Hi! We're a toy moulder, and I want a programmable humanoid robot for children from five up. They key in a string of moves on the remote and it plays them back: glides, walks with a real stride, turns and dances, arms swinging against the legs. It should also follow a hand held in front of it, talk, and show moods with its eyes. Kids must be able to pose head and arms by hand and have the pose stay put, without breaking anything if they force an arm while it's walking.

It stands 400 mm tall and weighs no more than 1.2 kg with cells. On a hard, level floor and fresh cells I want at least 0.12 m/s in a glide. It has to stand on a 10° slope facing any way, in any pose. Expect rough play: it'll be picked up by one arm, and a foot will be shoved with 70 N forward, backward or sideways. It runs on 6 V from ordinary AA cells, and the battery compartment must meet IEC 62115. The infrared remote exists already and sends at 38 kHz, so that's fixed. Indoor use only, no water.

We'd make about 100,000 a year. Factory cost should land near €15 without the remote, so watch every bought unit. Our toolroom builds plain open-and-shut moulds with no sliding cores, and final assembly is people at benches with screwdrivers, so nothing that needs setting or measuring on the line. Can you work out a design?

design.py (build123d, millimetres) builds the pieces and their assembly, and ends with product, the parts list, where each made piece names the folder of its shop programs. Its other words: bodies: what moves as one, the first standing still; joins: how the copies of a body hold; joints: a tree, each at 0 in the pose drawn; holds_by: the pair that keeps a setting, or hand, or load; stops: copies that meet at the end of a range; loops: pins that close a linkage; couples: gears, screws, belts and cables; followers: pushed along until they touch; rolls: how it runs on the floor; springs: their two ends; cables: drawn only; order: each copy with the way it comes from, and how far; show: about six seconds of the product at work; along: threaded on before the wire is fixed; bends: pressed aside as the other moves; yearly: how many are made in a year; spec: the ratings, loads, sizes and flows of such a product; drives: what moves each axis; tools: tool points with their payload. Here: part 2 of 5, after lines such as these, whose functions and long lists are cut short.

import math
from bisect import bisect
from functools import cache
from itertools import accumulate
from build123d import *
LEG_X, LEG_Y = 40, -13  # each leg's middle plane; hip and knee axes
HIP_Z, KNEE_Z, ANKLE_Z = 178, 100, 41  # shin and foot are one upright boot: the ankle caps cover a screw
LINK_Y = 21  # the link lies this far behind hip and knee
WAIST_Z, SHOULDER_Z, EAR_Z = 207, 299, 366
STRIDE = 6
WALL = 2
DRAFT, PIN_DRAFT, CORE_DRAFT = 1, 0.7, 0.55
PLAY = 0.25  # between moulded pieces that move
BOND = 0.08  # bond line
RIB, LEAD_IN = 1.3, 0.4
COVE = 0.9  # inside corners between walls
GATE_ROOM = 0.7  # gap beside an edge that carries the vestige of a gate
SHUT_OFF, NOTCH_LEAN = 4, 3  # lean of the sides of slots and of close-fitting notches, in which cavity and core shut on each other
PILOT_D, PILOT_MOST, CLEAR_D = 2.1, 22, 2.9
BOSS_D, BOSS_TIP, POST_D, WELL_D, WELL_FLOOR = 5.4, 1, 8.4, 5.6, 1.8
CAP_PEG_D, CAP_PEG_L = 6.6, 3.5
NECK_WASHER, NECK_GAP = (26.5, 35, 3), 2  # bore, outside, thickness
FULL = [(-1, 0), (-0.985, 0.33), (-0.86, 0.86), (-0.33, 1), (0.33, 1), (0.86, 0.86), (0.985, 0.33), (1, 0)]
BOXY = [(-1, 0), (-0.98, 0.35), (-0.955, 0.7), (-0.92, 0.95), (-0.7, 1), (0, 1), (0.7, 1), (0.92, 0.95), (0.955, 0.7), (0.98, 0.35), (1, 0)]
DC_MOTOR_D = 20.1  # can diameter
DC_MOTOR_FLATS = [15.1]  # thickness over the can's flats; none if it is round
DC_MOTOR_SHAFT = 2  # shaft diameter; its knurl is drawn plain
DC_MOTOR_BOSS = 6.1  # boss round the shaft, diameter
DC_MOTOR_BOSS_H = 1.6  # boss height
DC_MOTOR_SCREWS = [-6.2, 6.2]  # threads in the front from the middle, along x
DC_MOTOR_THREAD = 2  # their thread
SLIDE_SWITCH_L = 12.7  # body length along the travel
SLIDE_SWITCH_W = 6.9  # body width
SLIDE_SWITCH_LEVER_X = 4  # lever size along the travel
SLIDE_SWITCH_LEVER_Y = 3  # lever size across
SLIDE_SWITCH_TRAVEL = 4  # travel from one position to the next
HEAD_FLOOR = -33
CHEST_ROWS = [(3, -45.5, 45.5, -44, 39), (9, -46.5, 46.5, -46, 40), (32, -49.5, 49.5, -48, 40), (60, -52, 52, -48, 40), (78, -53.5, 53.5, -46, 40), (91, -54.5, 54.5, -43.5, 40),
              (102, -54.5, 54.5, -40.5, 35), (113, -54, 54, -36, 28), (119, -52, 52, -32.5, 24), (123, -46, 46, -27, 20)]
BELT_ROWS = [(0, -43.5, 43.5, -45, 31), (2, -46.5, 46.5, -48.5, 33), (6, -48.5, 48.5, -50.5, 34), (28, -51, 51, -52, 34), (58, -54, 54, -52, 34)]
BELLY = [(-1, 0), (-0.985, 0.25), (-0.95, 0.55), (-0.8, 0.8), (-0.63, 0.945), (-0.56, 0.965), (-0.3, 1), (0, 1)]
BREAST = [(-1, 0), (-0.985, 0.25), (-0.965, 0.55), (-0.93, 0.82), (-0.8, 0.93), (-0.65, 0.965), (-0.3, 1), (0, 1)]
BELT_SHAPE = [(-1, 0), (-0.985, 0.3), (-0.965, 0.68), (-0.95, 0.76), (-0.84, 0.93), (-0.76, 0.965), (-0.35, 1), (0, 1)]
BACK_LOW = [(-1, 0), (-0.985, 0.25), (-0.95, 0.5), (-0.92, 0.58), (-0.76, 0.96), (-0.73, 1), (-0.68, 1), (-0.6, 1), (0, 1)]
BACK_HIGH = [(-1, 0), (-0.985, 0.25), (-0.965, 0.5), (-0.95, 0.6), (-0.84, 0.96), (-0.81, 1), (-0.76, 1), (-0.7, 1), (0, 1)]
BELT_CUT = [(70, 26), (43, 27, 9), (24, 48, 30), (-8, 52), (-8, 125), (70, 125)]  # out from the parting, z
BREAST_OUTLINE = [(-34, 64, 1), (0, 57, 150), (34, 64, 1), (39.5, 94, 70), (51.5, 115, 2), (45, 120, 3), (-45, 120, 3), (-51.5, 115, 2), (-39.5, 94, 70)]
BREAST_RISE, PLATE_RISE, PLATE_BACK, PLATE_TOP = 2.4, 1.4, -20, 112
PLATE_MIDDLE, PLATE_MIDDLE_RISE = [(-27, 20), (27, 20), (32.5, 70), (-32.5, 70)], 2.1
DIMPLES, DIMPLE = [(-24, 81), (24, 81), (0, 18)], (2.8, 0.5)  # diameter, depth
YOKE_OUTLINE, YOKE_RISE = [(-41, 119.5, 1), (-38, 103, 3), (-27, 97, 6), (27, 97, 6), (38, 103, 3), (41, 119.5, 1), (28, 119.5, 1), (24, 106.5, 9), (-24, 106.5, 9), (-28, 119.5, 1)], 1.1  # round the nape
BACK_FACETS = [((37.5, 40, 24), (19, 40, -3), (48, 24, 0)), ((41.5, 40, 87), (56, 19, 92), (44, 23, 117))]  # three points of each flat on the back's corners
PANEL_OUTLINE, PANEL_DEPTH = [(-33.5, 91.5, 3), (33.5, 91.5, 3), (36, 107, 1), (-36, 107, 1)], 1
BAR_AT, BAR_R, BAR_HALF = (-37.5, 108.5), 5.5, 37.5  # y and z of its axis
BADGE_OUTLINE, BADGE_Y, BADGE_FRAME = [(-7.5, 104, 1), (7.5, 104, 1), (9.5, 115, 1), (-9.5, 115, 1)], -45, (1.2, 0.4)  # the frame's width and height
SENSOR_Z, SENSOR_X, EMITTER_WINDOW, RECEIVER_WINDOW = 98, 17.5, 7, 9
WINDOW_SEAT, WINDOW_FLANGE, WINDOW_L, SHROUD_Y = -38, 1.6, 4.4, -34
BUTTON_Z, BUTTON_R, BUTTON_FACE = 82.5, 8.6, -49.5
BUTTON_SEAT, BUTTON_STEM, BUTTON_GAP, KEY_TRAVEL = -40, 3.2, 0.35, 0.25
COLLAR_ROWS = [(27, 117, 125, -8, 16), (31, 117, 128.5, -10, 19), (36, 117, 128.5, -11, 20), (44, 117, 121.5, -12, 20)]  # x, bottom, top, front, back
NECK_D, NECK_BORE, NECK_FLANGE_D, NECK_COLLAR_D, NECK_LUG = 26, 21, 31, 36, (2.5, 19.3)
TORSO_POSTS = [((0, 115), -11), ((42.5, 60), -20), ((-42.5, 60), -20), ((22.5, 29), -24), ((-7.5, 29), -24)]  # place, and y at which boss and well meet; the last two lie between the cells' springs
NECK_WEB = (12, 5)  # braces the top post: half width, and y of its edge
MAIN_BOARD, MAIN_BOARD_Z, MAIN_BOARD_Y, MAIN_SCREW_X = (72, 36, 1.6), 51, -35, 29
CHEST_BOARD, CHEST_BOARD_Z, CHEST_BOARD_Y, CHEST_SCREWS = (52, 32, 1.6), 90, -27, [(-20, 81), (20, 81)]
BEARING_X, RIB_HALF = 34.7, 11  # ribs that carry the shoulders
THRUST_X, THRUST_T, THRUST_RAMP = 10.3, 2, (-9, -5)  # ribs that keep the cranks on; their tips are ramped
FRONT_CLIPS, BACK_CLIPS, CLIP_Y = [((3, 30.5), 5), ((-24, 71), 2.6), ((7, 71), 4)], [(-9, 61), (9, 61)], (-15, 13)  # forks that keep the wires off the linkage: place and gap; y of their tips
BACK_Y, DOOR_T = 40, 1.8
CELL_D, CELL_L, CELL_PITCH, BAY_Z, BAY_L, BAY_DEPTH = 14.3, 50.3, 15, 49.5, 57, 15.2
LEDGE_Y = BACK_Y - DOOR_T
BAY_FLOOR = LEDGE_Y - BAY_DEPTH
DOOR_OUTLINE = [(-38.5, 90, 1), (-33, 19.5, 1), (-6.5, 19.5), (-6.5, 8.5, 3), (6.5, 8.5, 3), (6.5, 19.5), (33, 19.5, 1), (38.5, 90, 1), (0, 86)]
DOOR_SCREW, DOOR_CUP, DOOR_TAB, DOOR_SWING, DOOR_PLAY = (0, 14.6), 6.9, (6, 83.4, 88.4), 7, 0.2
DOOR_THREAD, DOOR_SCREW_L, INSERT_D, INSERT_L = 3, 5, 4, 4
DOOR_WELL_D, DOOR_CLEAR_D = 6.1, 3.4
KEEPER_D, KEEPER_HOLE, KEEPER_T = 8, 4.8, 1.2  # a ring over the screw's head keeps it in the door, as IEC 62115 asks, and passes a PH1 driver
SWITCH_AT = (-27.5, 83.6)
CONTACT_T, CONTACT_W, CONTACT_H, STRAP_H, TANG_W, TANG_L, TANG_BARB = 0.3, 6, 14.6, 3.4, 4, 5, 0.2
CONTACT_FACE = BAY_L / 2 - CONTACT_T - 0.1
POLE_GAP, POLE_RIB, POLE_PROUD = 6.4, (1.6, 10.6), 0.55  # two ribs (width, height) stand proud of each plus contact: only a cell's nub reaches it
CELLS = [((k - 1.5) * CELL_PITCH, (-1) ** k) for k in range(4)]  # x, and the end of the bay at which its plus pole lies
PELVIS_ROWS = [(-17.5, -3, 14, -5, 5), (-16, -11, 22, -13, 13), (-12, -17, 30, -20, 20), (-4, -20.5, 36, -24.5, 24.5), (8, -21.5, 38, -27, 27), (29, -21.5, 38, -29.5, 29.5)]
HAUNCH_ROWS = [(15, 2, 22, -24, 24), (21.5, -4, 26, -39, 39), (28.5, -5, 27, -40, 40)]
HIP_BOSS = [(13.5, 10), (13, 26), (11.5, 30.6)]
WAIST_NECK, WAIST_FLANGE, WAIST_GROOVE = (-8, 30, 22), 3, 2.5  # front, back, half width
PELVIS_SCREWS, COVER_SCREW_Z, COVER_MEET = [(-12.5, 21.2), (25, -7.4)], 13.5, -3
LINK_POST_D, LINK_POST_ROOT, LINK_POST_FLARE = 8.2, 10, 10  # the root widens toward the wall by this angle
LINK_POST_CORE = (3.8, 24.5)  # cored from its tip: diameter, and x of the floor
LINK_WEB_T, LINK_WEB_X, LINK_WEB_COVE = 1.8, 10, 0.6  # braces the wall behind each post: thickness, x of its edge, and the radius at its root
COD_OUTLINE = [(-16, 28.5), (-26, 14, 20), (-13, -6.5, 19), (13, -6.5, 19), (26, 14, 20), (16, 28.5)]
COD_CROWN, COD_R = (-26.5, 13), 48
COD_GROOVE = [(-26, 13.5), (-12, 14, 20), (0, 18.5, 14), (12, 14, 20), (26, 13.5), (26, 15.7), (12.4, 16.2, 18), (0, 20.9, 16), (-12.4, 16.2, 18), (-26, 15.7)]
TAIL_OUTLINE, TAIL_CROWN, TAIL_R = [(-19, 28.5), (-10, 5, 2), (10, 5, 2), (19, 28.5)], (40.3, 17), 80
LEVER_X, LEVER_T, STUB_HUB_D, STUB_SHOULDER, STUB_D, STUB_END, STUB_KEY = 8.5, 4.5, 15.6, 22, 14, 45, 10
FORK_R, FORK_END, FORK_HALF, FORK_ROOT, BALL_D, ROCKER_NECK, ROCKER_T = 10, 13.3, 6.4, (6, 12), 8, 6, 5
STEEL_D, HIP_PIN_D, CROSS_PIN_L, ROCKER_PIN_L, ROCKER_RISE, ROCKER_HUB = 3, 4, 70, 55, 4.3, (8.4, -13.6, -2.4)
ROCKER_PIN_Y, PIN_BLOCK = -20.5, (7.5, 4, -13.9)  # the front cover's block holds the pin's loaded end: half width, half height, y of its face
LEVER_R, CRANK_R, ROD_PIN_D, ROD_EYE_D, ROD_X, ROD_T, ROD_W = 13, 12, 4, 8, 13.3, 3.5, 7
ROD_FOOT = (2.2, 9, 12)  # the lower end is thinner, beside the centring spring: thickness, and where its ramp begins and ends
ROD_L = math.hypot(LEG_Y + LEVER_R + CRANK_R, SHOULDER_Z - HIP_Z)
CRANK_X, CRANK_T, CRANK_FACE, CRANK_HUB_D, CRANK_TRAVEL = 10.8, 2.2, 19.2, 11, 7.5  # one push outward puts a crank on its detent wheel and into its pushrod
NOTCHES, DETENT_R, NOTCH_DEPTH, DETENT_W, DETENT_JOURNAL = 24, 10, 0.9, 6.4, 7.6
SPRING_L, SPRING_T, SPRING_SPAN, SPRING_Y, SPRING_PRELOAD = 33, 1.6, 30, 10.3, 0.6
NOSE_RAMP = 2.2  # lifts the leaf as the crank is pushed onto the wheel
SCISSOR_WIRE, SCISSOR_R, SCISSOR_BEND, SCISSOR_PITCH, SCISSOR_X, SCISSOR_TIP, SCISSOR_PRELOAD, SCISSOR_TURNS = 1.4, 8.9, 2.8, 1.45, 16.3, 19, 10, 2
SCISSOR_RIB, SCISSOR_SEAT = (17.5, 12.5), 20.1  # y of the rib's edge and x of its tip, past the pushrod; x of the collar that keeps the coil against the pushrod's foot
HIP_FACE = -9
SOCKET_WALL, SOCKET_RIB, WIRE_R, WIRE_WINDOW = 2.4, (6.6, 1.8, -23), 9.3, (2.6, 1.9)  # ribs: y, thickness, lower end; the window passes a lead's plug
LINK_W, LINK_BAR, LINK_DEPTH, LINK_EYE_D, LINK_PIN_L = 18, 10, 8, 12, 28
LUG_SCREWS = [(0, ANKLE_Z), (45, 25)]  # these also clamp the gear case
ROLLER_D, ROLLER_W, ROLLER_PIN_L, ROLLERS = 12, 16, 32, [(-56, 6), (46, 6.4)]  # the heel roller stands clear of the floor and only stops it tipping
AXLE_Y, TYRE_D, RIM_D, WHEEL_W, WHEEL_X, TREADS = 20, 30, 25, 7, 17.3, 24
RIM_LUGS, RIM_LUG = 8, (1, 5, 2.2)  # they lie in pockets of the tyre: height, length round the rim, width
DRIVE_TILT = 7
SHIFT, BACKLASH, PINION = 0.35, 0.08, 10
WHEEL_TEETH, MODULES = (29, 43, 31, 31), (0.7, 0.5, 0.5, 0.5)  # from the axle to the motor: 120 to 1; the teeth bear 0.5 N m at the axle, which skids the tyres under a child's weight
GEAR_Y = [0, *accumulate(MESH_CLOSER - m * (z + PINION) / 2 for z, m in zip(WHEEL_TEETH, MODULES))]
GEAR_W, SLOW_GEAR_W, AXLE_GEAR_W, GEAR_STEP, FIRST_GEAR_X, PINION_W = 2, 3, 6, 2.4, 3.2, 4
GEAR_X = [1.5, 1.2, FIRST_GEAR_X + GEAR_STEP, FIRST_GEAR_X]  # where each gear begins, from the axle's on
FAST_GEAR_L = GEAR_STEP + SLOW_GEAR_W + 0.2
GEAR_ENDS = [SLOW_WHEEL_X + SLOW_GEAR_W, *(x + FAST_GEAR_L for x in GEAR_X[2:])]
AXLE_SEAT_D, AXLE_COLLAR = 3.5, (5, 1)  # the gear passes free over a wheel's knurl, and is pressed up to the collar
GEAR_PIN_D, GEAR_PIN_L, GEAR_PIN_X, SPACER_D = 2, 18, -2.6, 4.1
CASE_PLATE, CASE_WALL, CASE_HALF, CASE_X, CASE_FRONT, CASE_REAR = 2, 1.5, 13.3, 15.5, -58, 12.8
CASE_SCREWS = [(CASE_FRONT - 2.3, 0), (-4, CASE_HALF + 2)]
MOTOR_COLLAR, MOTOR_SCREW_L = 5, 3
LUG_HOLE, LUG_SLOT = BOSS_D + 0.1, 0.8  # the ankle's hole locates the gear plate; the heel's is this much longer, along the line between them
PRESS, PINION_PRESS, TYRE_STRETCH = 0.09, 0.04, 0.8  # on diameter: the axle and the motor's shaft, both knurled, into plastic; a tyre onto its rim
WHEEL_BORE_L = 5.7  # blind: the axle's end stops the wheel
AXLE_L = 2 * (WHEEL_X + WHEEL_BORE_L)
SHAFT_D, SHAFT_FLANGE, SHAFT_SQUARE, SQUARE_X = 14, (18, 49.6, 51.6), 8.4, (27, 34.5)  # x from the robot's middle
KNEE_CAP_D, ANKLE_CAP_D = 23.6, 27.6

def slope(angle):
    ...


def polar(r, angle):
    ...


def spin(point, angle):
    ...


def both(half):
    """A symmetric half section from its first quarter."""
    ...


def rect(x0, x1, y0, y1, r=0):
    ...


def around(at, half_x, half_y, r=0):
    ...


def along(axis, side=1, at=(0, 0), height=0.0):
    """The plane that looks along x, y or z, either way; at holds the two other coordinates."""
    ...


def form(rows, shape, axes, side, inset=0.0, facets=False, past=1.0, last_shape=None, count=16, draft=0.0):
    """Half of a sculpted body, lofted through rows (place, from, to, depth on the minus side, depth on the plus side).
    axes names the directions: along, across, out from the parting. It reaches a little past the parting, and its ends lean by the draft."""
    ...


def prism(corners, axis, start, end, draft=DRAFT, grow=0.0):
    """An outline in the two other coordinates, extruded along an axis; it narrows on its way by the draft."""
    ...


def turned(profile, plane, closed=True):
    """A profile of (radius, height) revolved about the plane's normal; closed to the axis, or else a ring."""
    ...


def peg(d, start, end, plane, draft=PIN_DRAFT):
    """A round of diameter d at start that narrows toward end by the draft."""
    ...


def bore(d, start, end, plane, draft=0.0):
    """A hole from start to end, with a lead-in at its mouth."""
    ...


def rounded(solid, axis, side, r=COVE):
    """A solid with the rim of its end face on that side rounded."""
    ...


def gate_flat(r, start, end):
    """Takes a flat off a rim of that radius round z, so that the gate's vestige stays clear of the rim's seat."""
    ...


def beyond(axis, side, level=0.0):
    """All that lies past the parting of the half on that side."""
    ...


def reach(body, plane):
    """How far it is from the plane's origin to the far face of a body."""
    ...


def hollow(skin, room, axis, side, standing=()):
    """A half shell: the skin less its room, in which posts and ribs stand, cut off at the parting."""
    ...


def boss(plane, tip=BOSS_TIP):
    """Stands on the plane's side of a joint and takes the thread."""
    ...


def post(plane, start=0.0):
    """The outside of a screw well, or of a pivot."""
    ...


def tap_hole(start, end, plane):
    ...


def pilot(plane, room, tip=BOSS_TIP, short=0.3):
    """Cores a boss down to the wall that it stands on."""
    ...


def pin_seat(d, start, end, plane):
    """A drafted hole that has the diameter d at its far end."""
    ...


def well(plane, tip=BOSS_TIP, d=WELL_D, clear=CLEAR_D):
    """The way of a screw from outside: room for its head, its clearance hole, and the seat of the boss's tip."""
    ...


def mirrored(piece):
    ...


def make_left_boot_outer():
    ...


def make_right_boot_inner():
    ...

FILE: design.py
def make_right_boot_outer():
    return mirrored(make_left_boot_outer())


def make_left_boot_inner():
    return mirrored(make_right_boot_inner())


def cap(d, rim, dome_d, crown, sunk=1.0):
    """A round cap: bevelled ring, sunk dish and domed middle, with a hollow peg under it."""
    r = d / 2
    with BuildPart() as piece:
        with BuildSketch(Plane.XZ):
            with BuildLine():
                Polyline((0, 0.8), (CAP_PEG_D / 2 - 1.3, 0.8), (CAP_PEG_D / 2 - 1.2, -CAP_PEG_L), (CAP_PEG_D / 2 - 0.25, -CAP_PEG_L), (CAP_PEG_D / 2 - 0.04, 0.5 - CAP_PEG_L), (CAP_PEG_D / 2, 0), (r, 0),
                         (r - 0.05, 0.9), (0.8 * r, rim), (0.71 * r, rim), (0.64 * r, rim - sunk), (dome_d / 2, rim - sunk), (dome_d / 2 - 0.3, rim - sunk + 0.5))
                TangentArc((0, crown), (dome_d / 2 - 0.3, rim - sunk + 0.5), tangent=(1, 0))
                Line((0, crown), (0, 0.8))
            make_face()
        revolve(axis=Axis.Z)
    return piece.part


def make_knee_cap():
    return cap(KNEE_CAP_D, 2.8, 12, 4.2)


def make_ankle_cap():
    return cap(ANKLE_CAP_D, 3, 14, 4.4)


def make_roller():
    """Along z, crowned from its middle."""
    r, hub, half, web = ROLLER_D / 2, STEEL_D / 2 + 1.3, ROLLER_W / 2, 0.8
    lean = half * slope(PIN_DRAFT)
    side = [(hub, half), (hub + lean, web), (r - 1.3 - lean, web), (r - 1.3, half), (r - lean, half)]
    with BuildPart() as roller:
        add(turned([*((a, -h) for a, h in side), (r, 0), *side[::-1]], Plane.XY))
        add(bore(STEEL_D + PLAY + 0.15, -half, half + 1, Plane.XY, 0.5), mode=Mode.SUBTRACT)
    return roller.part


# ================================================================ foot drive
def toothed(teeth, module, shift):
    """An involute wheel of 20 degrees with fully rounded roots, and a tooth on +x."""
    pitch, step = module * teeth / 2, 360 / teeth
    base, tip, root = pitch * math.cos(math.radians(20)), pitch + module * (1 + shift), pitch - module * (1.45 - shift)
    involute = lambda r: math.degrees(math.sqrt(max(r / base, 1) ** 2 - 1) - math.acos(min(base / r, 1)))
    thick = module * (math.pi / 2 + 2 * shift * slope(20)) - BACKLASH - (0.04 if shift > 0 else 0)
    half = lambda r: math.degrees(thick / 2 / pitch) + involute(pitch) - involute(r)
    tip -= 0.06 if shift > 0 else 0  # keeps a land on a pinion's tips
    flank = [(r, half(r)) for r in (base, (base + tip) / 2, tip)]
    foot = half(base)
    neck = min(root + base * math.radians(step / 2 - foot), base)  # where the root's arc begins
    edges = []
    for k in range(teeth):
        mid = k * step
        up, down = ([polar(r, mid + way * a) for r, a in flank] for way in (-1, 1))
        edges += [Edge.make_three_point_arc(*up), Edge.make_line(up[-1], down[-1]), Edge.make_three_point_arc(*down[::-1])]
        edges.append(Edge.make_three_point_arc(polar(neck, mid + foot), polar(root, mid + step / 2), polar(neck, mid + step - foot)))
        edges += [Edge.make_line(polar(neck, mid + a), polar(base, mid + a)) for a in (foot, step - foot) if neck < base]
    return Face(Wire(edges))


def cluster_gear(stage, width, length):
    """A stage's wheel with the next stage's pinion on it; along z. A gap of the wheel lies toward the motor."""
    teeth = WHEEL_TEETH[stage]
    with BuildPart() as gear:
        extrude(toothed(teeth, MODULES[stage], -SHIFT), width, dir=(0, 0, 1))
        extrude(Pos(0, 0, width) * toothed(PINION, MODULES[stage - 1], SHIFT), length - width, dir=(0, 0, 1))
        add(bore(GEAR_PIN_D + 0.15, 0, length + 1, Plane.XY), mode=Mode.SUBTRACT)
    return gear.part


def make_fast_gear():
    return cluster_gear(2, GEAR_W, FAST_GEAR_L)


def make_slow_gear():
    return cluster_gear(1, SLOW_GEAR_W, GEAR_ENDS[0] - GEAR_X[1])


def make_axle_gear():
    """Cored between hub and rim; the axle's collar is let into its web."""
    collar, depth = AXLE_COLLAR
    with BuildPart() as gear:
        extrude(toothed(WHEEL_TEETH[0], MODULES[0], -SHIFT), AXLE_GEAR_W, dir=(0, 0, 1))
        add(turned([(3.9, 2.2), (7, 2.2), (7.1, AXLE_GEAR_W + 0.1), (3.8, AXLE_GEAR_W + 0.1)], Plane.XY, closed=False), mode=Mode.SUBTRACT)
        add([peg(collar + 0.4, -0.1, depth, Plane.XY), bore(AXLE_SEAT_D - PRESS, depth, AXLE_GEAR_W + 1, Plane.XY)], mode=Mode.SUBTRACT)
    return gear.part


def make_pinion():
    with BuildPart() as pinion:
        extrude(toothed(PINION, MODULES[-1], SHIFT), PINION_W, dir=(0, 0, 1))
        add(bore(DC_MOTOR_SHAFT - PINION_PRESS, 0, 6, Plane.XY), mode=Mode.SUBTRACT)
    return pinion.part


def axle_profile():
    """Pointed ends, the collar and the gear's seat."""
    r, seat, collar, end, point = STEEL_D / 2, AXLE_SEAT_D / 2, AXLE_COLLAR[0] / 2, AXLE_L / 2, 0.3
    start, face, last = GEAR_X[0], GEAR_X[0] + AXLE_COLLAR[1], GEAR_X[0] + AXLE_GEAR_W
    return [(r - point, -end), (r, point - end), (r, start), (collar, start), (collar, face), (seat, face), (seat, last - 0.5), (r, last), (r, end - point), (r - point, end)]


def make_axle():
    """Knurled under its gear and its wheels, and greased in the case's bores; the knurls are drawn plain"""
    with BuildPart() as axle:
        add(turned(axle_profile(), Plane.XY))
    return axle.part


def rim_lugs():
    """A ring of lugs round the middle of the rim: they hold the tyre both ways, and drive it."""
    high, length, width = RIM_LUG
    lug = around((RIM_D / 2, 0), high, length / 2, 0.4)
    return [prism(lug, "z", WHEEL_W / 2, (WHEEL_W + side * width) / 2).rotate(Axis.Z, 360 * k / RIM_LUGS) for k in range(RIM_LUGS) for side in (1, -1)]


def make_wheel():
    r, hub, web, lean, mid = RIM_D / 2, STEEL_D + 0.4, 1.8, WHEEL_W * slope(PIN_DRAFT), WHEEL_W / 2
    with BuildPart() as wheel:
        with BuildSketch(Plane.XZ) as profile:
            Polygon((0, 0), (r - lean / 2, 0), (r, mid), (r - lean / 2, WHEEL_W - LEAD_IN), (r - lean - LEAD_IN, WHEEL_W), (r - 1.7, WHEEL_W), (r - 1.7 - lean, web), (hub + lean, web), (hub, WHEEL_W), (0, WHEEL_W), align=None)
            fillet(profile.vertices().filter_by_position(Axis.Y, web - 0.1, web + 0.1), COVE)
        revolve(axis=Axis.Z)
        add(rim_lugs())
        add(bore(STEEL_D - PRESS, 0, WHEEL_BORE_L, Plane.XY), mode=Mode.SUBTRACT)
    return wheel.part


def tyre_ring():
    with BuildPart() as ring:
        add(peg(TYRE_D, 0, WHEEL_W, Plane.XY))
        add(peg(RIM_D - TYRE_STRETCH, -1, WHEEL_W + 1, Plane.XY), mode=Mode.SUBTRACT)
        add([peg(1.3, WHEEL_W + 1, -1, along("z", 1, polar(TYRE_D / 2, 360 * (k + 0.5) / TREADS))) for k in range(TREADS)], mode=Mode.SUBTRACT)
    return ring.part


def make_tyre():
    with BuildPart() as tyre:
        add(tyre_ring())
        add(rim_lugs(), mode=Mode.SUBTRACT)
    return tyre.part


def motor_outline(grow=0.0):
    """The can between its flats, about the motor's axis in the gear case."""
    y, flat, r = GEAR_Y[-1], DC_MOTOR_FLATS[0] / 2 + grow, DC_MOTOR_D / 2 + grow
    high = math.sqrt(r * r - flat * flat)
    return Wire([Edge.make_three_point_arc((y + flat, high), (y, r), (y - flat, high)), Edge.make_line((y - flat, high), (y - flat, -high)),
                 Edge.make_three_point_arc((y - flat, -high), (y, -r), (y + flat, -high)), Edge.make_line((y + flat, -high), (y + flat, high))])


def motor_room(start, end, grow):
    """The can's outline, grown so much at end, and by the draft toward start."""
    return Solid.make_loft([Plane.YZ.offset(x).location * motor_outline(grow + abs(x - end) * slope(PIN_DRAFT)) for x in (start, end)], ruled=True)


def case_lugs():
    return [spin((y - AXLE_Y, z - TYRE_D / 2), DRIVE_TILT) for y, z in LUG_SCREWS]


def make_gear_plate():
    """The motor's boss lies in a bore of a raised pad, and two screws draw its face against the pad's back."""
    face, (ankle, heel), front = CASE_PLATE / 2, case_lugs(), CASE_FRONT - 7
    pad, pins = face + DC_MOTOR_BOSS_H, list(zip(GEAR_Y[1:4], GEAR_X[1:]))
    shape = [(front, -CASE_HALF, 8), (CASE_REAR, -CASE_HALF, 12), (CASE_REAR, 6, 2), (heel[0] + 5, 6, 4), (heel[0] + 4.5, heel[1] + 5.5, 4), (ankle[0], ankle[1] + 6, 6), (front, CASE_HALF, 8)]
    with BuildPart() as plate:
        add(prism(shape, "x", face, -face))
        add([motor_room(0, pad, CASE_WALL), motor_room(0, face - MOTOR_COLLAR, CASE_WALL + 0.1)])
        add(peg(2 * STEEL_D + 1, 0, WHEEL_X - PLAY, along("x", -1)))  # the axle's bearing
        add([peg(SPACER_D + 1.2, 0, CASE_WALL - GEAR_PIN_X, along("x", -1, (y, 0))) for y, _ in pins])
        add([prism(around((y, 0), 0.7, SPACER_D / 2 + 0.6), "x", 0, x - 0.2, CORE_DRAFT) for y, x in pins[1:]])
        add([peg(GEAR_PIN_D + 0.02, GEAR_PIN_X, x, along("x", 1, (y, 0)), -CORE_DRAFT) for y, x in pins], mode=Mode.SUBTRACT)
        add(motor_room(face - MOTOR_COLLAR - 1, face, 0.1), mode=Mode.SUBTRACT)
        add(bore(DC_MOTOR_BOSS + 0.05, face, pad + 1, along("x", 1, (GEAR_Y[-1], 0))), mode=Mode.SUBTRACT)
        add([peg(DC_MOTOR_THREAD + 0.3, 0, pad + 1, along("x", 1, (GEAR_Y[-1], z)), 0) for z in DC_MOTOR_SCREWS], mode=Mode.SUBTRACT)
        add(bore(STEEL_D + PLAY + 0.25, face, -WHEEL_X - 1, along("x"), 0.5), mode=Mode.SUBTRACT)
        add([peg(d, -2, 2, along("x", 1, at), 0) for d, places in ((CLEAR_D, CASE_SCREWS), (LUG_HOLE, [ankle])) for at in places], mode=Mode.SUBTRACT)
        with BuildSketch(Plane.YZ), Locations(heel):
            SlotCenterToCenter(LUG_SLOT, LUG_HOLE, rotation=math.degrees(math.atan2(heel[1] - ankle[1], heel[0] - ankle[0])))
        extrude(amount=CASE_PLATE, both=True, mode=Mode.SUBTRACT)
    return plate.part


def make_gear_cover():
    face, roof = CASE_PLATE / 2, CASE_X - CASE_WALL
    shape = [(CASE_FRONT, -CASE_HALF, 8), (CASE_REAR, -CASE_HALF, 12), (CASE_REAR, CASE_HALF, 12), (CASE_FRONT, CASE_HALF, 8)]
    ears = [along("x", 1, at) for at in CASE_SCREWS]
    with BuildPart() as cover:
        add(rounded(prism(shape, "x", face, CASE_X), "x", 1, COVE + CASE_WALL))
        add([peg(BOSS_D + 0.4, face, CASE_X - 3, p) for p in ears])
        add([prism(around((y + dy, z + dz), 2.4, 2.4), "x", face, CASE_X - 3.2) for (y, z), (dy, dz) in zip(CASE_SCREWS, ((2.4, 0), (0, -2.4)))])  # webs to the wall
        add(rounded(prism(shape, "x", face - 0.1, roof, DRAFT, -CASE_WALL), "x", 1), mode=Mode.SUBTRACT)
        add(peg(2 * STEEL_D + 1, roof, WHEEL_X - PLAY, along("x")))
        add([peg(SPACER_D, roof + 0.5, x + 0.2, along("x", 1, (y, 0))) for y, x in zip(GEAR_Y[1:4], GEAR_ENDS)])
        add([peg(SPACER_D + 1.2, roof + 0.5, WHEEL_X - 0.4, along("x", 1, (y, 0))) for y in GEAR_Y[1:4]])
        add([peg(GEAR_PIN_D + 0.02, GEAR_PIN_X + GEAR_PIN_L + 0.2, x, along("x", 1, (y, 0)), -CORE_DRAFT) for y, x in zip(GEAR_Y[1:4], GEAR_ENDS)], mode=Mode.SUBTRACT)
        add([bore(STEEL_D + PLAY, roof, WHEEL_X + 1, along("x")), *(tap_hole(face, CASE_X - 4.5, p) for p in ears)], mode=Mode.SUBTRACT)
    return cover.part


# ================================================================ pelvis
@cache
def pelvis_form(inset=0.0):
    return form(PELVIS_ROWS, FULL, "zyx", 1, inset, count=18)


@cache
def pelvis_body(inset=0.0):
    """The half toward +x; the other is its mirror image."""
    front, back, half = WAIST_NECK
    top = WAIST_Z - HIP_Z
    with BuildPart() as body:
        add(pelvis_form(inset))
        add(form(HAUNCH_ROWS, BOXY, "zyx", 1, inset, facets=True, past=2))
        add(turned([(r - inset, x - inset) for r, x in HIP_BOSS], along("x")))
        if inset:
            add(prism(rect(front, back, top - 8, top + 12), "x", -2.4, half - inset, NOTCH_LEAN, 0.4 - inset))
        else:
            flange = rect(front - WAIST_FLANGE, back + WAIST_FLANGE, top + WAIST_GROOVE, top + WAIST_GROOVE + 2.6)
            add([prism(rect(front, back, top - 4, top + 4), "x", -0.6, half), prism(flange, "x", -0.4, half + WAIST_FLANGE, PIN_DRAFT)])
    return body.part


@cache
def pelvis_room():
    """The web behind the link's post runs from the roof to the rear screw, and on to the floor."""
    screw_y, screw_z = PELVIS_SCREWS[1]
    spine = [(LINK_Y, WAIST_Z - HIP_Z - WALL), (LINK_Y, -ROD_PIN_D / 2 - 1), (screw_y, screw_z), (screw_y, -20)]
    with BuildPart() as room:
        add(pelvis_body(WALL))
        add(prism([(y + s * LINK_WEB_T / 2, z) for s in (1, -1) for y, z in spine[::s]], "x", LINK_WEB_X, LEG_X, -CORE_DRAFT), mode=Mode.SUBTRACT)
        fillet(room.edges(Select.NEW), LINK_WEB_COVE)
    return room.part


def pelvis_half(standing, holes):
    link, hip, rise = along("x", 1, (LINK_Y, 0)), along("x"), ROCKER_RISE
    shoulder, end, (wide, high, face) = LEG_X - LINK_W / 2 - PLAY, HIP_BOSS[-1][1], PIN_BLOCK
    ledges = [prism(rect(-30, face - 1, *sorted((rise + s * (high + 0.1), rise + s * (high + 1.9)))), "x", 0, 30, -PIN_DRAFT) for s in (1, -1)]  # above and below the front cover's block
    seat = prism(rect(ROCKER_PIN_Y + ROCKER_PIN_L - 3, 45, rise - 3.4, rise + 3.4), "x", 0, 30, -PIN_DRAFT)
    (rib_y, rib_x), (core_d, core_floor) = SCISSOR_RIB, LINK_POST_CORE
    scissor_rib = [prism(rect(rib_y, LINK_Y, *sorted((s * ROD_PIN_D / 2, s * (ROD_PIN_D / 2 - RIB)))), "x", rib_x, to, draft, -0.04) for s in (1, -1) for to, draft in ((30, -CORE_DRAFT), (rib_x - LEAD_IN, 40))]
    root = [(LINK_POST_ROOT / 2 + (shoulder - x) * slope(LINK_POST_FLARE), x) for x in (17, shoulder)]
    lead_way = [(*polar(r, 90 + a), 0.8) for r, a in ((6, 36), (6, -36), (WIRE_R + 1.6, -25), (WIRE_R + 1.6, 25))]  # the stub bears on this notch's two edges
    with BuildPart() as half:
        add(hollow(pelvis_body(), pelvis_room(), "x", 1, [*standing, *ledges, seat, *scissor_rib, peg(STUB_D + 2 * SOCKET_WALL, SCISSOR_SEAT, 35, hip, -DRAFT)]))
        add(peg(STUB_HUB_D + 2 * PLAY, SCISSOR_SEAT - 0.1, STUB_SHOULDER + PLAY, hip), mode=Mode.SUBTRACT)  # leaves a collar round the stub's hub
        add(turned([*root, (LINK_POST_D / 2 + 0.05, shoulder), (LINK_POST_D / 2 - 0.13, shoulder + LINK_W), (LINK_POST_D / 2 - 0.5, shoulder + LINK_W + 0.4)], link) - pelvis_form(WALL / 2))
        add([bore(STUB_D + PLAY + 0.05, STUB_SHOULDER + PLAY, end + 1, hip, PIN_DRAFT), peg(core_d, shoulder + LINK_W + 1, core_floor, link, CORE_DRAFT), prism(lead_way, "x", SCISSOR_SEAT - 1, end + 1), *holes], mode=Mode.SUBTRACT)
        add(peg(HIP_PIN_D + 0.1, 0, ROCKER_PIN_Y + ROCKER_PIN_L + 0.2, along("y", 1, (0, rise)), 0), mode=Mode.SUBTRACT)
        add(prism(rect(-30, face, rise - high, rise + high), "x", wide + 0.2, -1, -CORE_DRAFT, 0.12), mode=Mode.SUBTRACT)
        add([peg(d, 13, 45, along("y", side, (0, COVER_SCREW_Z)), 0) for side, d in ((-1, BOSS_D + 0.7), (1, POST_D + 1.1))], mode=Mode.SUBTRACT)
    return half.part


def make_pelvis_left():
    screws = [along("x", 1, at) for at in PELVIS_SCREWS]
    return pelvis_half([boss(p) for p in screws], [pilot(p, pelvis_body(WALL), short=1.5) for p in screws])


def make_pelvis_right():
    screws = [along("x", 1, at) for at in PELVIS_SCREWS]
    return mirrored(pelvis_half([post(p) for p in screws], [well(p) for p in screws]))


def dome(side, crown, radius, inset=0.0):
    """A sphere whose crown looks along y."""
    return Pos(0, crown[0] - side * radius, crown[1]) * Solid.make_sphere(radius - inset, Plane.YZ.rotated((90, 0, 0)))


def pelvis_seat():
    seat = pelvis_form(-0.02) - beyond("x", 1)
    return [seat, seat.mirror(Plane.YZ)]

def make_pelvis_front():
    screw = along("y", -1, (0, COVER_SCREW_Z), -COVER_MEET)
    inside = -COD_CROWN[0] - WALL + COVER_MEET
    with BuildPart() as cover:
        add(dome(-1, COD_CROWN, COD_R) & prism(COD_OUTLINE, "y", -10, -30))
        add(prism(COD_GROOVE, "y", -15, -30, -2 * DRAFT) - dome(-1, COD_CROWN, COD_R, 0.7), mode=Mode.SUBTRACT)
        add(pelvis_seat(), mode=Mode.SUBTRACT)
        add(dome(-1, COD_CROWN, COD_R, WALL + 0.2) & prism(COD_OUTLINE, "y", -10, -30, DRAFT, -2), mode=Mode.SUBTRACT)
        add(peg(BOSS_D, -BOSS_TIP, inside + 0.5, screw, -PIN_DRAFT))
        add(tap_hole(-BOSS_TIP, PILOT_MOST - BOSS_TIP, screw), mode=Mode.SUBTRACT)
        wide, high, face = PIN_BLOCK
        pin, block = along("y", -1, (0, ROCKER_RISE)), around((0, ROCKER_RISE), wide, high, 0.8)
        add([prism(block, "y", face - 0.5, -30, -CORE_DRAFT) & dome(-1, COD_CROWN, COD_R, WALL / 2), prism(block, "y", face - 0.5, face, 40)])
        add([pin_seat(HIP_PIN_D + 0.05, -face, 0.2 - ROCKER_PIN_Y, pin), peg(HIP_PIN_D - 0.8, -face, 3 - ROCKER_PIN_Y, pin)], mode=Mode.SUBTRACT)
        add([prism(around((s * (wide - 2.6), ROCKER_RISE), 1, high - 1.8, 0.5), "y", face + 0.1, ROCKER_PIN_Y - 1.5, CORE_DRAFT) for s in (1, -1)], mode=Mode.SUBTRACT)
    return cover.part


def make_pelvis_back():
    screw = along("y", 1, (0, COVER_SCREW_Z), COVER_MEET)
    with BuildPart() as cover:
        add(dome(1, TAIL_CROWN, TAIL_R) & prism(TAIL_OUTLINE, "y", 25, 45))
        add(pelvis_seat(), mode=Mode.SUBTRACT)
        add(peg(POST_D, 0, TAIL_CROWN[0] - 1.2 - COVER_MEET, screw, -PIN_DRAFT))
        add(well(screw), mode=Mode.SUBTRACT)
    return cover.part


# ================================================================ walking linkage
def stub_key():
    return around((0, 0), STUB_KEY / 2, STUB_KEY / 2, 1.5)


def make_hip_stub():
    """Along x from the robot's middle: the rocker's fork in front, the pushrod's pin behind, and a square key for the thigh, into which the cross pin reaches."""
    face, slot, axis = LEVER_X + LEVER_T, BALL_D / 2 + PLAY, along("x")
    upper = [(-FORK_END, FORK_HALF, 1.5), (-FORK_ROOT[0], FORK_ROOT[1], 6), (3, FORK_ROOT[1] - 1, 8), (LEVER_R + 4, 3.5, 3)]
    with BuildPart() as stub:
        add(prism([*upper, *((y, -z, r) for y, z, r in upper[::-1])], "x", LEVER_X, face - 0.01, PIN_DRAFT))
        add([peg(STUB_HUB_D, face - 1, STUB_SHOULDER, axis), peg(STUB_D, STUB_SHOULDER, LEG_X + HIP_FACE - 0.1, axis)])
        add(prism(rect(-20, ROCKER_T / 2 + 0.8 - FORK_R, -slot, slot, 1), "x", LEVER_X - 0.5, face + 2.2, CORE_DRAFT, 0.04), mode=Mode.SUBTRACT)
        add([prism(stub_key(), "x", STUB_END - LEAD_IN, LEG_X + HIP_FACE - 1, -PIN_DRAFT), prism(stub_key(), "x", STUB_END - LEAD_IN, STUB_END, 45)])
        add(turned([(ROD_PIN_D / 2, face - 1), (ROD_PIN_D / 2 - 0.08, face + 7.2), (ROD_PIN_D / 2 - 0.5, face + 7.6)], along("x", 1, (LEVER_R, 0))))
        add(turned([(3.6, LEVER_X - 0.1), (3.73, STUB_SHOULDER - 1), (5.07, STUB_SHOULDER - 1), (5.2, LEVER_X - 0.1)], axis, closed=False), mode=Mode.SUBTRACT)  # cores the hub
        add([pin_seat(HIP_PIN_D + 0.1, LEVER_X, CROSS_PIN_L / 2 + 0.3, axis), tap_hole(STUB_END, CROSS_PIN_L / 2 + 2, axis)], mode=Mode.SUBTRACT)
    return stub.part


def make_rocker():
    """Origin: on its pivot, which lies along y, in the plane of its two balls. Arms and balls are flattened front and back."""
    d, front, back = ROCKER_HUB
    span, r, neck = LEVER_X + LEVER_T / 2, BALL_D / 2, ROCKER_NECK / 2
    arm = [(r + 0.6, 3), (neck, LEVER_X - 1.3), (neck, span)]
    with BuildPart() as rocker:
        add(turned([*((a, -x) for a, x in arm[::-1]), *arm], along("x", 1, (0, -ROCKER_RISE))))
        with Locations((-span, 0, -ROCKER_RISE), (span, 0, -ROCKER_RISE)):
            Sphere(r, rotation=(0, 90, 0))
        add(prism([(-span - 2.3, 0), (-span - 2.2, -ROCKER_T / 2), (span + 2.2, -ROCKER_T / 2), (span + 2.3, 0), (span + 2.2, ROCKER_T / 2), (-span - 2.2, ROCKER_T / 2)], "z", -12, 5, 0), mode=Mode.INTERSECT)
        add([peg(d, 0, length, along("y", side)) for side, length in ((-1, -front - FORK_R), (1, back + FORK_R))])
        add(bore(HIP_PIN_D + PLAY + 0.05, -front - FORK_R, -back - FORK_R - 1, along("y", -1), 0.5), mode=Mode.SUBTRACT)
    return rocker.part


def scissor_wire():
    """Of a centring spring: half the gap between its legs, the length and the bend of a leg, and the angle of its coil, as the stride spreads it."""
    half = (ROD_PIN_D + SCISSOR_WIRE) / 2
    lean = math.degrees(math.asin((half - SCISSOR_BEND) / (SCISSOR_R + SCISSOR_BEND)))
    return half, SCISSOR_TIP - polar(SCISSOR_R + SCISSOR_BEND, lean)[0], 90 + lean, 360 * SCISSOR_TURNS + 2 * lean + STRIDE


def scissor_path():
    """Along z: the coil and two legs toward +x, which cross over, so that spreading them winds it up."""
    _, length, bend, coil = scissor_wire()
    turn = Edge.make_helix(SCISSOR_PITCH, SCISSOR_PITCH * coil / 360, SCISSOR_R).rotate(Axis.Z, 180 * SCISSOR_TURNS - coil / 2)
    legs = []
    for end, side in ((0, -1), (1, 1)):
        start, way = turn @ end, (turn % end) * side
        frame = Plane(origin=start, x_dir=way, z_dir=way.cross(Vector(start.X, start.Y)))  # its y points away from the coil's axis
        knee = [frame.from_local_coords((x, SCISSOR_BEND + y)) for x, y in (polar(SCISSOR_BEND, k * bend / 2 - 90) for k in range(3))]
        tip = knee[-1] + (Edge.make_three_point_arc(*knee) % 1) * length
        legs.append([Edge.make_three_point_arc(*knee[::side]), Edge.make_line(*[knee[-1], tip][::side])][::side])
    return Wire([*legs[0], turn, *legs[1]])


def make_centring_spring():
    path = scissor_path()
    with BuildPart() as spring:
        with BuildSketch(Plane(path @ 0, z_dir=path % 0)):
            Circle(SCISSOR_WIRE / 2)
        sweep(path=path)
    return spring.part


def make_right_centring_spring():
    """Wound the other way, so that on both sides the outboard leg swings upward, where the pelvis is wider."""
    return mirrored(make_centring_spring())


def make_pushrod():
    """Origin: the lower eye. A channel section, open toward -x. The upper eye is longer, and lies between crank and detent wheel."""
    foot, low, high = ROD_FOOT
    eyes = [(along("x", 1, (0, z)), length) for z, length in ((0, ROD_T), (ROD_L, CRANK_FACE - ROD_X - 0.1))]
    with BuildPart() as rod:
        add([prism(rect(-ROD_W / 2, ROD_W / 2, 0, ROD_L), "x", 0, ROD_T - 0.1), *(peg(ROD_EYE_D, 0, length, p, DRAFT) for p, length in eyes)])
        add(prism([(foot, -ROD_EYE_D), (foot, low), (ROD_T, high), (ROD_T + 1, high), (ROD_T + 1, -ROD_EYE_D)], "y", -ROD_EYE_D, ROD_EYE_D, 0), mode=Mode.SUBTRACT)
        add(prism(rect(1.8 - ROD_W / 2, ROD_W / 2 - 1.8, high + 1, ROD_L - 6, 1), "x", -0.1, ROD_T - 1.7), mode=Mode.SUBTRACT)
        add([bore(ROD_PIN_D + PLAY + 0.05, 0, length + 1, p, CORE_DRAFT) for p, length in eyes], mode=Mode.SUBTRACT)
    return rod.part


def make_crank():
    """Along x from the robot's middle. On its plate stand the pushrod's pin in front, the hub, and behind it two braced pockets for the detent spring."""
    face, back, end = CRANK_X + CRANK_T, SPRING_Y + SPRING_T, SPRING_L / 2 + 0.2
    plate = [(-CRANK_R - 4, -4, 3), (0, -12.5, 8), (SPRING_Y - 2.2, -end - 1.7), (back + 2, -end - 1.7, 2), (back + 2, end + 1.7, 2), (SPRING_Y - 2.2, end + 1.7), (0, 12.5, 8), (-CRANK_R - 4, 4, 3)]
    with BuildPart() as crank:
        add(prism(plate, "x", CRANK_X, face))
        add(peg(CRANK_HUB_D + 0.2, face - 1, CRANK_FACE, along("x")))
        add(turned([(ROD_PIN_D / 2, face - 1), (ROD_PIN_D / 2 - 0.07, CRANK_FACE - 0.9), (ROD_PIN_D / 2 - 0.5, CRANK_FACE - 0.4)], along("x", 1, (-CRANK_R, 0))))
        for side in (1, -1):
            add(prism(rect(SPRING_Y - 1.8, back + 1.6, *sorted((side * (SPRING_SPAN / 2 - 0.1), side * (end + 1.3))), 1.2), "x", face - 0.5, CRANK_FACE + DETENT_W, PIN_DRAFT))
            add(prism([(1.5, side * 4.5), (3, side * 3.7), (SPRING_Y + 0.8, side * 15.8), (SPRING_Y - 0.7, side * 16.6)], "x", face - 0.5, CRANK_FACE - 0.5))
        add(prism(rect(SPRING_Y - 0.1, back, -end, end), "x", CRANK_FACE, CRANK_FACE + DETENT_W + 1, -PIN_DRAFT), mode=Mode.SUBTRACT)
        add(bore(DETENT_JOURNAL + PLAY + 0.1, CRANK_FACE, CRANK_X - 1, along("x"), PIN_DRAFT), mode=Mode.SUBTRACT)
    return crank.part


def make_detent_wheel():
    """Along x from the robot's middle. Its flange keeps the spring in, and its socket takes the shoulder's square."""
    start = CRANK_FACE + 0.2
    flange, step = start + DETENT_W, 360 / NOTCHES
    star = [polar(r, k * step + turn * step) for k in range(NOTCHES) for r, turn in ((DETENT_R - NOTCH_DEPTH, 0), (DETENT_R, 0.35), (DETENT_R, 0.65))]
    with BuildPart() as wheel:
        add(prism(star, "x", flange + 0.5, start, PIN_DRAFT))
        add(turned([(DETENT_R + 2.5, flange), (DETENT_R + 2.55, flange + 1.6), (7.8, flange + 1.6), (7.6, SQUARE_X[1] - PLAY)], along("x")))
        add(turned([(7.7, start - 0.1), (7.6, SQUARE_X[0] - 1.6), (DETENT_JOURNAL / 2 + 0.1, SQUARE_X[0] - 1.6), (DETENT_JOURNAL / 2, start - 0.1)], along("x"), closed=False), mode=Mode.SUBTRACT)
        add(peg(DETENT_JOURNAL, start, CRANK_FACE - CRANK_TRAVEL + 0.5, along("x")))
        add([prism(around((0, 0), SHAFT_SQUARE / 2, SHAFT_SQUARE / 2), "x", SQUARE_X[0], SQUARE_X[1], -PIN_DRAFT, 0.08), peg(DETENT_JOURNAL - 3.2, CRANK_FACE - CRANK_TRAVEL, SQUARE_X[0] + 1, along("x"), -PIN_DRAFT)], mode=Mode.SUBTRACT)
    return wheel.part


def make_detent_spring():
    """A leaf that lies on both ends; its nose is drawn a little into the notch that it presses."""
    end, start = SPRING_L / 2, CRANK_FACE + 0.1
    nose, last = DETENT_R - NOTCH_DEPTH - SPRING_PRELOAD, start + DETENT_W - 0.2
    leaf = [(SPRING_Y, -end), (SPRING_Y + SPRING_T, -end), (SPRING_Y + SPRING_T, end), (SPRING_Y, end), (SPRING_Y, SPRING_Y - nose), (nose, 0, 0.4), (SPRING_Y, nose - SPRING_Y)]
    with BuildPart() as spring:
        add(prism(leaf, "x", start, last, PIN_DRAFT))
        add(prism([(last - NOSE_RAMP, nose), (last + 0.1, SPRING_Y + 0.05), (last + 0.1, nose)], "z", -3, 3, 0), mode=Mode.SUBTRACT)
    return spring.part


# ================================================================ torso
@cache
def chest_form(side, inset=0.0):
    low, high = (BELLY, BREAST) if side < 0 else (BACK_LOW, BACK_HIGH)
    return form(CHEST_ROWS, both(low), "zxy", side, inset, last_shape=both(high), count=22)


def chest_bar():
    return turned([(BAR_R - 2, -BAR_HALF), (BAR_R, 2 - BAR_HALF), (BAR_R, BAR_HALF - 2), (BAR_R - 2, BAR_HALF)], along("x", 1, BAR_AT))


def over_belt(side, grow):
    return prism([(side * y, *rest) for y, *rest in BELT_CUT], "x", -70, 70, 0, grow)


@cache
def torso_body(side, inset=0.0):
    with BuildPart() as belt:
        add(form(BELT_ROWS, both(BELT_SHAPE), "zxy", side, inset, past=2))
        add(over_belt(side, inset), mode=Mode.SUBTRACT)
    with BuildPart() as body:
        add(chest_form(side, inset))
        add(belt.part)
        if side < 0 and inset:
            add(chest_form(side, 0.3) & prism(BREAST_OUTLINE, "y", -10, -60, DRAFT, 0.3 - inset))
            add(prism(around((0, BAR_AT[1]), BAR_HALF - 3, BAR_R - 3.3, 1), "y", -30, BAR_AT[0] - BAR_R + 2.7))
            add(prism(BADGE_OUTLINE, "y", -30, BADGE_Y + inset, DRAFT, -inset))
        elif side < 0:
            panel = prism(PANEL_OUTLINE, "y", -30, -60, -2 * DRAFT, -0.4) - chest_form(side, PANEL_DEPTH - BREAST_RISE)
            add((chest_form(side, -BREAST_RISE) & prism(BREAST_OUTLINE, "y", -10, -60, DRAFT, 0.6)) - panel)
            add(chest_bar())
            add(prism(BADGE_OUTLINE, "y", -36, BADGE_Y, 3 * DRAFT, 0.4))
            add(prism(BADGE_OUTLINE, "y", BADGE_Y + BADGE_FRAME[1], BADGE_Y - 1, -3 * DRAFT, -BADGE_FRAME[0]), mode=Mode.SUBTRACT)
        else:
            if not inset:
                add(chest_form(side, -YOKE_RISE) & prism(YOKE_OUTLINE, "y", 10, 45))
            for a, b, c in (map(Vector, corners) for corners in BACK_FACETS):
                flat = Plane(origin=a, x_dir=b - a, z_dir=(c - a).cross(b - a)).offset(-inset).location * Solid.make_cylinder(70, 30)
                add([flat, flat.mirror(Plane.YZ)], mode=Mode.SUBTRACT)
        collar = form(COLLAR_ROWS, BOXY, "xzy", side, inset, facets=True, past=3)
        add([collar, collar.mirror(Plane.YZ)])
    return body.part


def neck(side):
    """The half of the neck on that side: a collar for the friction washer, the journal, and a flange with a stop lug behind."""
    floor, cone = EAR_Z + HEAD_FLOOR - WAIST_Z, slope(3)
    r, collar, flange, ring = NECK_D / 2, NECK_COLLAR_D / 2, NECK_FLANGE_D / 2, sum(NECK_WASHER[:2]) / 4
    seat, under = floor - NECK_GAP, floor + WALL + 0.25
    profile = [(collar + 0.2, CHEST_ROWS[-1][0] - 1), (collar, seat - (collar - ring) * cone), (r, seat + (ring - r) * cone), (r, under - 0.1), (flange, under + 0.05), (flange, under + 2), (NECK_BORE / 2 - 1, under + 2.3)]
    with BuildPart() as half:
        add(turned(profile, Plane.XY))
        add(beyond("y", side), mode=Mode.SUBTRACT)
        if side > 0:
            add(prism(rect(-NECK_LUG[0], NECK_LUG[0], under + 0.3, under + 1.9), "y", NECK_LUG[1], r, -PIN_DRAFT))
    return half.part


def shoulder_ribs(side):
    z = SHOULDER_Z - WAIST_Z
    return [prism(around((s * (BEARING_X + RIB / 2), z), RIB / 2, RIB_HALF), "y", 0, 50 * side, -PIN_DRAFT) for s in (1, -1)]


def torso_openings(side):
    """Half bores for shoulders and neck, and the notch that grips the pelvis. The shoulders' bores and ribs have lead-ins."""
    front, back, half = WAIST_NECK
    depth, z, r = abs(LEG_Y + (front if side < 0 else back)), SHOULDER_Z - WAIST_Z, (SHAFT_D + PLAY) / 2
    mouth = [(-0.1 * side, z - r - 0.7), (3 * side, z - r + 0.8), (3 * side, z + r - 0.8), (-0.1 * side, z + r + 0.7)]
    ramp = lambda s: [(s * (BEARING_X - 0.15), -0.1 * side), (s * (BEARING_X + 0.55), -0.1 * side), (s * (BEARING_X - 0.15), 2 * side)]
    return [*(peg(2 * r, BEARING_X - 3, 60, along("x", s, (0, z)), 0) for s in (1, -1)), *(prism(mouth, "x", s * (BEARING_X - 3), s * 60, 0) for s in (1, -1)),
            *(prism(ramp(s), "z", z - RIB_HALF - 1, z + RIB_HALF + 1, 0) for s in (1, -1)),
            peg(NECK_BORE, CHEST_ROWS[-1][0] - 3, 140, Plane.XY, 0), prism(rect(-half, half, -3, WALL + 1), "y", side * depth, -side, -NOTCH_LEAN, 0.02)]


def hexagon(r):
    return [(x, BUTTON_Z + z, 0.6) for x, z in (polar(r, 60 * k) for k in range(6))]


def windows():
    return [(along("y", -1, (x, SENSOR_Z)), d) for x, d in ((-SENSOR_X, EMITTER_WINDOW), (0, RECEIVER_WINDOW), (SENSOR_X, EMITTER_WINDOW))]


def plate_posts():
    return [along("y", -1, (x, MAIN_BOARD_Z), -MAIN_BOARD_Y) for x in (-MAIN_SCREW_X, MAIN_SCREW_X)]


def make_torso_front():
    room = torso_body(-1, WALL)
    screws = [along("y", -1, at, -meet) for at, meet in TORSO_POSTS]
    board = [along("y", -1, at, -CHEST_BOARD_Y) for at in CHEST_SCREWS]
    standing = [*map(boss, screws), *(boss(p, 0) for p in board), *map(post, plate_posts()), *shoulder_ribs(-1),
                *(peg(d + WINDOW_FLANGE + 2.6, -SHROUD_Y, 60, p, -DRAFT) for p, d in windows()), prism(hexagon(BUTTON_R + 2), "y", BUTTON_SEAT, -60, -DRAFT),
                *(prism(around(at, gap / 2 + 1.8, RIB / 2), "y", CLIP_Y[0], -60, -CORE_DRAFT) for at, gap in FRONT_CLIPS)]
    with BuildPart() as half:
        add(hollow(torso_body(-1), room, "y", -1, standing))
        add(neck(-1))
        add(torso_openings(-1), mode=Mode.SUBTRACT)
        add([*(pilot(p, room, short=1.5) for p in screws), *(pilot(p, room, 0) for p in board), *(well(p, 0) for p in plate_posts())], mode=Mode.SUBTRACT)
        for plane, d in windows():
            r, wide = d / 2 + BOND, (d + WINDOW_FLANGE) / 2 + BOND
            add(turned([(wide + 0.2, -SHROUD_Y - 1), (wide, -WINDOW_SEAT), (r, -WINDOW_SEAT), (r + 0.1, 2.5 - WINDOW_SEAT), (r + 2, 8 - WINDOW_SEAT)], plane), mode=Mode.SUBTRACT)
        add(prism(hexagon(BUTTON_R + PLAY), "y", -55, BUTTON_SEAT + 1, -PIN_DRAFT, -0.05), mode=Mode.SUBTRACT)
        add([prism(around(at, gap / 2, RIB), "y", CLIP_Y[0] - 7, CLIP_Y[0] + 1, -DRAFT) for at, gap in FRONT_CLIPS], mode=Mode.SUBTRACT)
        for plane in (along("y", -1, at) for at in DIMPLES):
            floor = reach(torso_body(-1), plane) - DIMPLE[1]
            add(peg(DIMPLE[0] - 2 * DIMPLE[1], floor, floor + 2, plane, -45), mode=Mode.SUBTRACT)
    return half.part


def bay_outline():
    return around((0, BAY_Z), 2 * CELL_PITCH + 0.3, BAY_L / 2, 1.5)


def make_torso_back():
    ledge, z = LEDGE_Y, SHOULDER_Z - WAIST_Z
    screws, door = [along("y", 1, at, meet) for at, meet in TORSO_POSTS], along("y", 1, DOOR_SCREW)
    switch = around(SWITCH_AT, SLIDE_SWITCH_L / 2, SLIDE_SWITCH_W / 2)
    with BuildPart() as box:
        add([prism(DOOR_OUTLINE, "y", ledge - WALL, 45, -DRAFT, WALL), prism(bay_outline(), "y", BAY_FLOOR - WALL, 44, -DRAFT, WALL - 0.2)])
        fillet([edge for face in box.faces() for wire in face.inner_wires() for edge in wire.edges()], COVE)
    with BuildPart() as room:
        add(torso_body(1, WALL))
        add(box.part, mode=Mode.SUBTRACT)
    standing = [*map(post, screws), *shoulder_ribs(1), prism(switch, "y", ledge - WALL - 6, 45, -DRAFT, 1.5),
                prism(rect(-0.6 * INSERT_D, 0.6 * INSERT_D, DOOR_SCREW[1], BAY_Z - BAY_L / 2), "y", ledge - DOOR_CUP - INSERT_L - 2, 45, -PIN_DRAFT),  # ties the insert's boss to the bay
                peg(2 * INSERT_D, ledge - DOOR_CUP - INSERT_L - 2.6, 45, door, -PIN_DRAFT), peg(POST_D + 4.2, ledge - DOOR_CUP - WALL, 45, door, -DRAFT),
                prism(around(TORSO_POSTS[0][0], NECK_WEB[0], RIB / 2), "y", NECK_WEB[1], 45, -PIN_DRAFT),
                *(prism(around((s * (THRUST_X - THRUST_T / 2), z + 1.5), THRUST_T / 2, 8.5), "y", y, to, draft) for s in (1, -1) for y, to, draft in ((THRUST_RAMP[1], 45, -CORE_DRAFT), (*THRUST_RAMP[::-1], 9))),
                *(prism(around((x, at + s * 1.4), 2, 0.7), "y", CLIP_Y[1], BAY_FLOOR - 1, -DRAFT) for x, at in BACK_CLIPS for s in (1, -1))]
    with BuildPart() as half:
        add(hollow(torso_body(1), room.part, "y", 1, standing))
        add(neck(1))
        add(torso_openings(1), mode=Mode.SUBTRACT)
        bay = prism(bay_outline(), "y", BAY_FLOOR, ledge + 0.5, -PIN_DRAFT)
        add([prism(DOOR_OUTLINE, "y", ledge, 45, -DRAFT, DOOR_PLAY), rounded(bay, "y", -1)], mode=Mode.SUBTRACT)
        add([prism(around((x, BAY_Z), (POLE_GAP + POLE_RIB[0]) / 2, BAY_L), "y", BAY_FLOOR, BAY_FLOOR + 2 * COVE, -PIN_DRAFT) & bay for x, _ in CELLS], mode=Mode.SUBTRACT)  # the contacts stand flat on the floor
        add(prism(DOOR_OUTLINE, "y", ledge - 0.5, 45, -DRAFT, 0.1) & prism(rect(-45, 45, DOOR_OUTLINE[-1][1] + 0.3, 95), "y", ledge - 1, 46, 0), mode=Mode.SUBTRACT)  # room for the door to swing
        add([prism(around((k * CELL_PITCH, BAY_Z), 0.7, 15, 0.5), "y", BAY_FLOOR - 0.5, BAY_FLOOR + 3) for k in (-1, 0, 1)])  # they part the cells
        pole = lambda x, end, s: rect(*sorted((x + s * POLE_GAP / 2, x + s * (POLE_GAP / 2 + POLE_RIB[0]))), *sorted((BAY_Z + end * (CONTACT_FACE - POLE_PROUD), BAY_Z + end * (BAY_L / 2 + 0.8))))
        add([prism(pole(x, end, s), "y", BAY_FLOOR - 0.5, BAY_FLOOR + POLE_RIB[1], CORE_DRAFT, 0.07) for x, end in CELLS for s in (1, -1)])
        add([*map(well, screws), peg(POST_D + 1.1, ledge - DOOR_CUP, 42, door, -DRAFT), peg(INSERT_D, ledge - DOOR_CUP + 0.1, ledge - DOOR_CUP - INSERT_L - 1, door, 0)], mode=Mode.SUBTRACT)
        add(prism(rect(-DOOR_TAB[0], DOOR_TAB[0], DOOR_TAB[1] - 2, DOOR_TAB[2]), "y", ledge + 0.1, ledge - 5, -DRAFT, 0.6), mode=Mode.SUBTRACT)
        add([prism(switch, "y", ledge - WALL, ledge - WALL - 7, -PIN_DRAFT, BOND), prism(switch_slot(), "y", ledge - WALL - 1, 42, -DRAFT)], mode=Mode.SUBTRACT)
        add([prism(around((x, BAY_Z + end * (CONTACT_FACE + CONTACT_T / 2)), TANG_W / 2 - PRESS / 2, CONTACT_T / 2 + 0.02), "y", BAY_FLOOR + 0.1, BAY_FLOOR - WALL - 0.1, 0) for x, _ in CELLS for end in (1, -1)], mode=Mode.SUBTRACT)
    return half.part


def switch_slot(above=0.0):
    """In the door it is taller, as the door slides down to come off."""
    return around((SWITCH_AT[0], SWITCH_AT[1] + above / 2), (SLIDE_SWITCH_LEVER_X + SLIDE_SWITCH_TRAVEL + 1) / 2, (SLIDE_SWITCH_LEVER_Y + above + 0.8) / 2, 0.5)


def make_battery_door():
    ledge, screw = LEDGE_Y, along("y", 1, DOOR_SCREW)
    half, low, high = DOOR_TAB
    with BuildPart() as door:
        add(prism(DOOR_OUTLINE, "y", ledge, BACK_Y))
        tip = min(z for _, z, *_ in DOOR_OUTLINE) - DOOR_PLAY + GATE_ROOM
        add(prism(rect(-10, 10, 0, tip), "y", ledge, BACK_Y + 1, -DRAFT), mode=Mode.SUBTRACT)  # the gate's edge stands back
        add(peg(POST_D + 0.4, ledge + 0.5, ledge - DOOR_CUP, screw, DRAFT))
        add(prism(rect(-half, half, low, high, 0.5), "y", ledge, ledge - 1.6))
        add([well(screw.offset(ledge - DOOR_CUP), 0, DOOR_WELL_D, DOOR_CLEAR_D), peg(KEEPER_D + 2 * BOND, BACK_Y - KEEPER_T, BACK_Y + 1, screw, -DRAFT), prism(switch_slot(2), "y", ledge - 1, 42, -DRAFT)], mode=Mode.SUBTRACT)
    return door.part


def make_screw_keeper():
    """Cemented into the door once the screw lies in its well. The driver passes it, the head doesn't, and the thread is free before they meet."""
    with BuildPart() as keeper:
        add(peg(KEEPER_D, KEEPER_T, 0, Plane.XY, 4 * DRAFT))
        add(peg(KEEPER_HOLE, -0.1, KEEPER_T + 0.1, Plane.XY, -3 * DRAFT), mode=Mode.SUBTRACT)
        add(gate_flat(KEEPER_D / 2, KEEPER_T, 0), mode=Mode.SUBTRACT)
    return keeper.part


def make_chest_plate():
    with BuildPart() as plate:
        add(chest_form(-1, -PLATE_RISE) & prism(rect(-70, 70, 0, PLATE_TOP), "y", PLATE_BACK, -60))
        add(chest_form(-1, -PLATE_MIDDLE_RISE) & prism(PLATE_MIDDLE, "y", -30, -60, 3 * DRAFT, 1))
        add(over_belt(-1, -0.15), mode=Mode.INTERSECT)
        add(prism(rect(-70, 70, 0, BELT_CUT[1][1] + GATE_ROOM), "y", -38, -60), mode=Mode.SUBTRACT)  # the gate's edge stands back from the belt
        add(prism(BREAST_OUTLINE, "y", -10, -60, -DRAFT, 0.3), mode=Mode.SUBTRACT)
        add(chest_form(-1, -0.02), mode=Mode.SUBTRACT)
        for plane in plate_posts():
            add(peg(BOSS_D, WELL_FLOOR, 20, plane, -PIN_DRAFT) & chest_form(-1, -PLATE_RISE / 2))
            add(pilot(plane, chest_form(-1), -WELL_FLOOR), mode=Mode.SUBTRACT)
    return plate.part
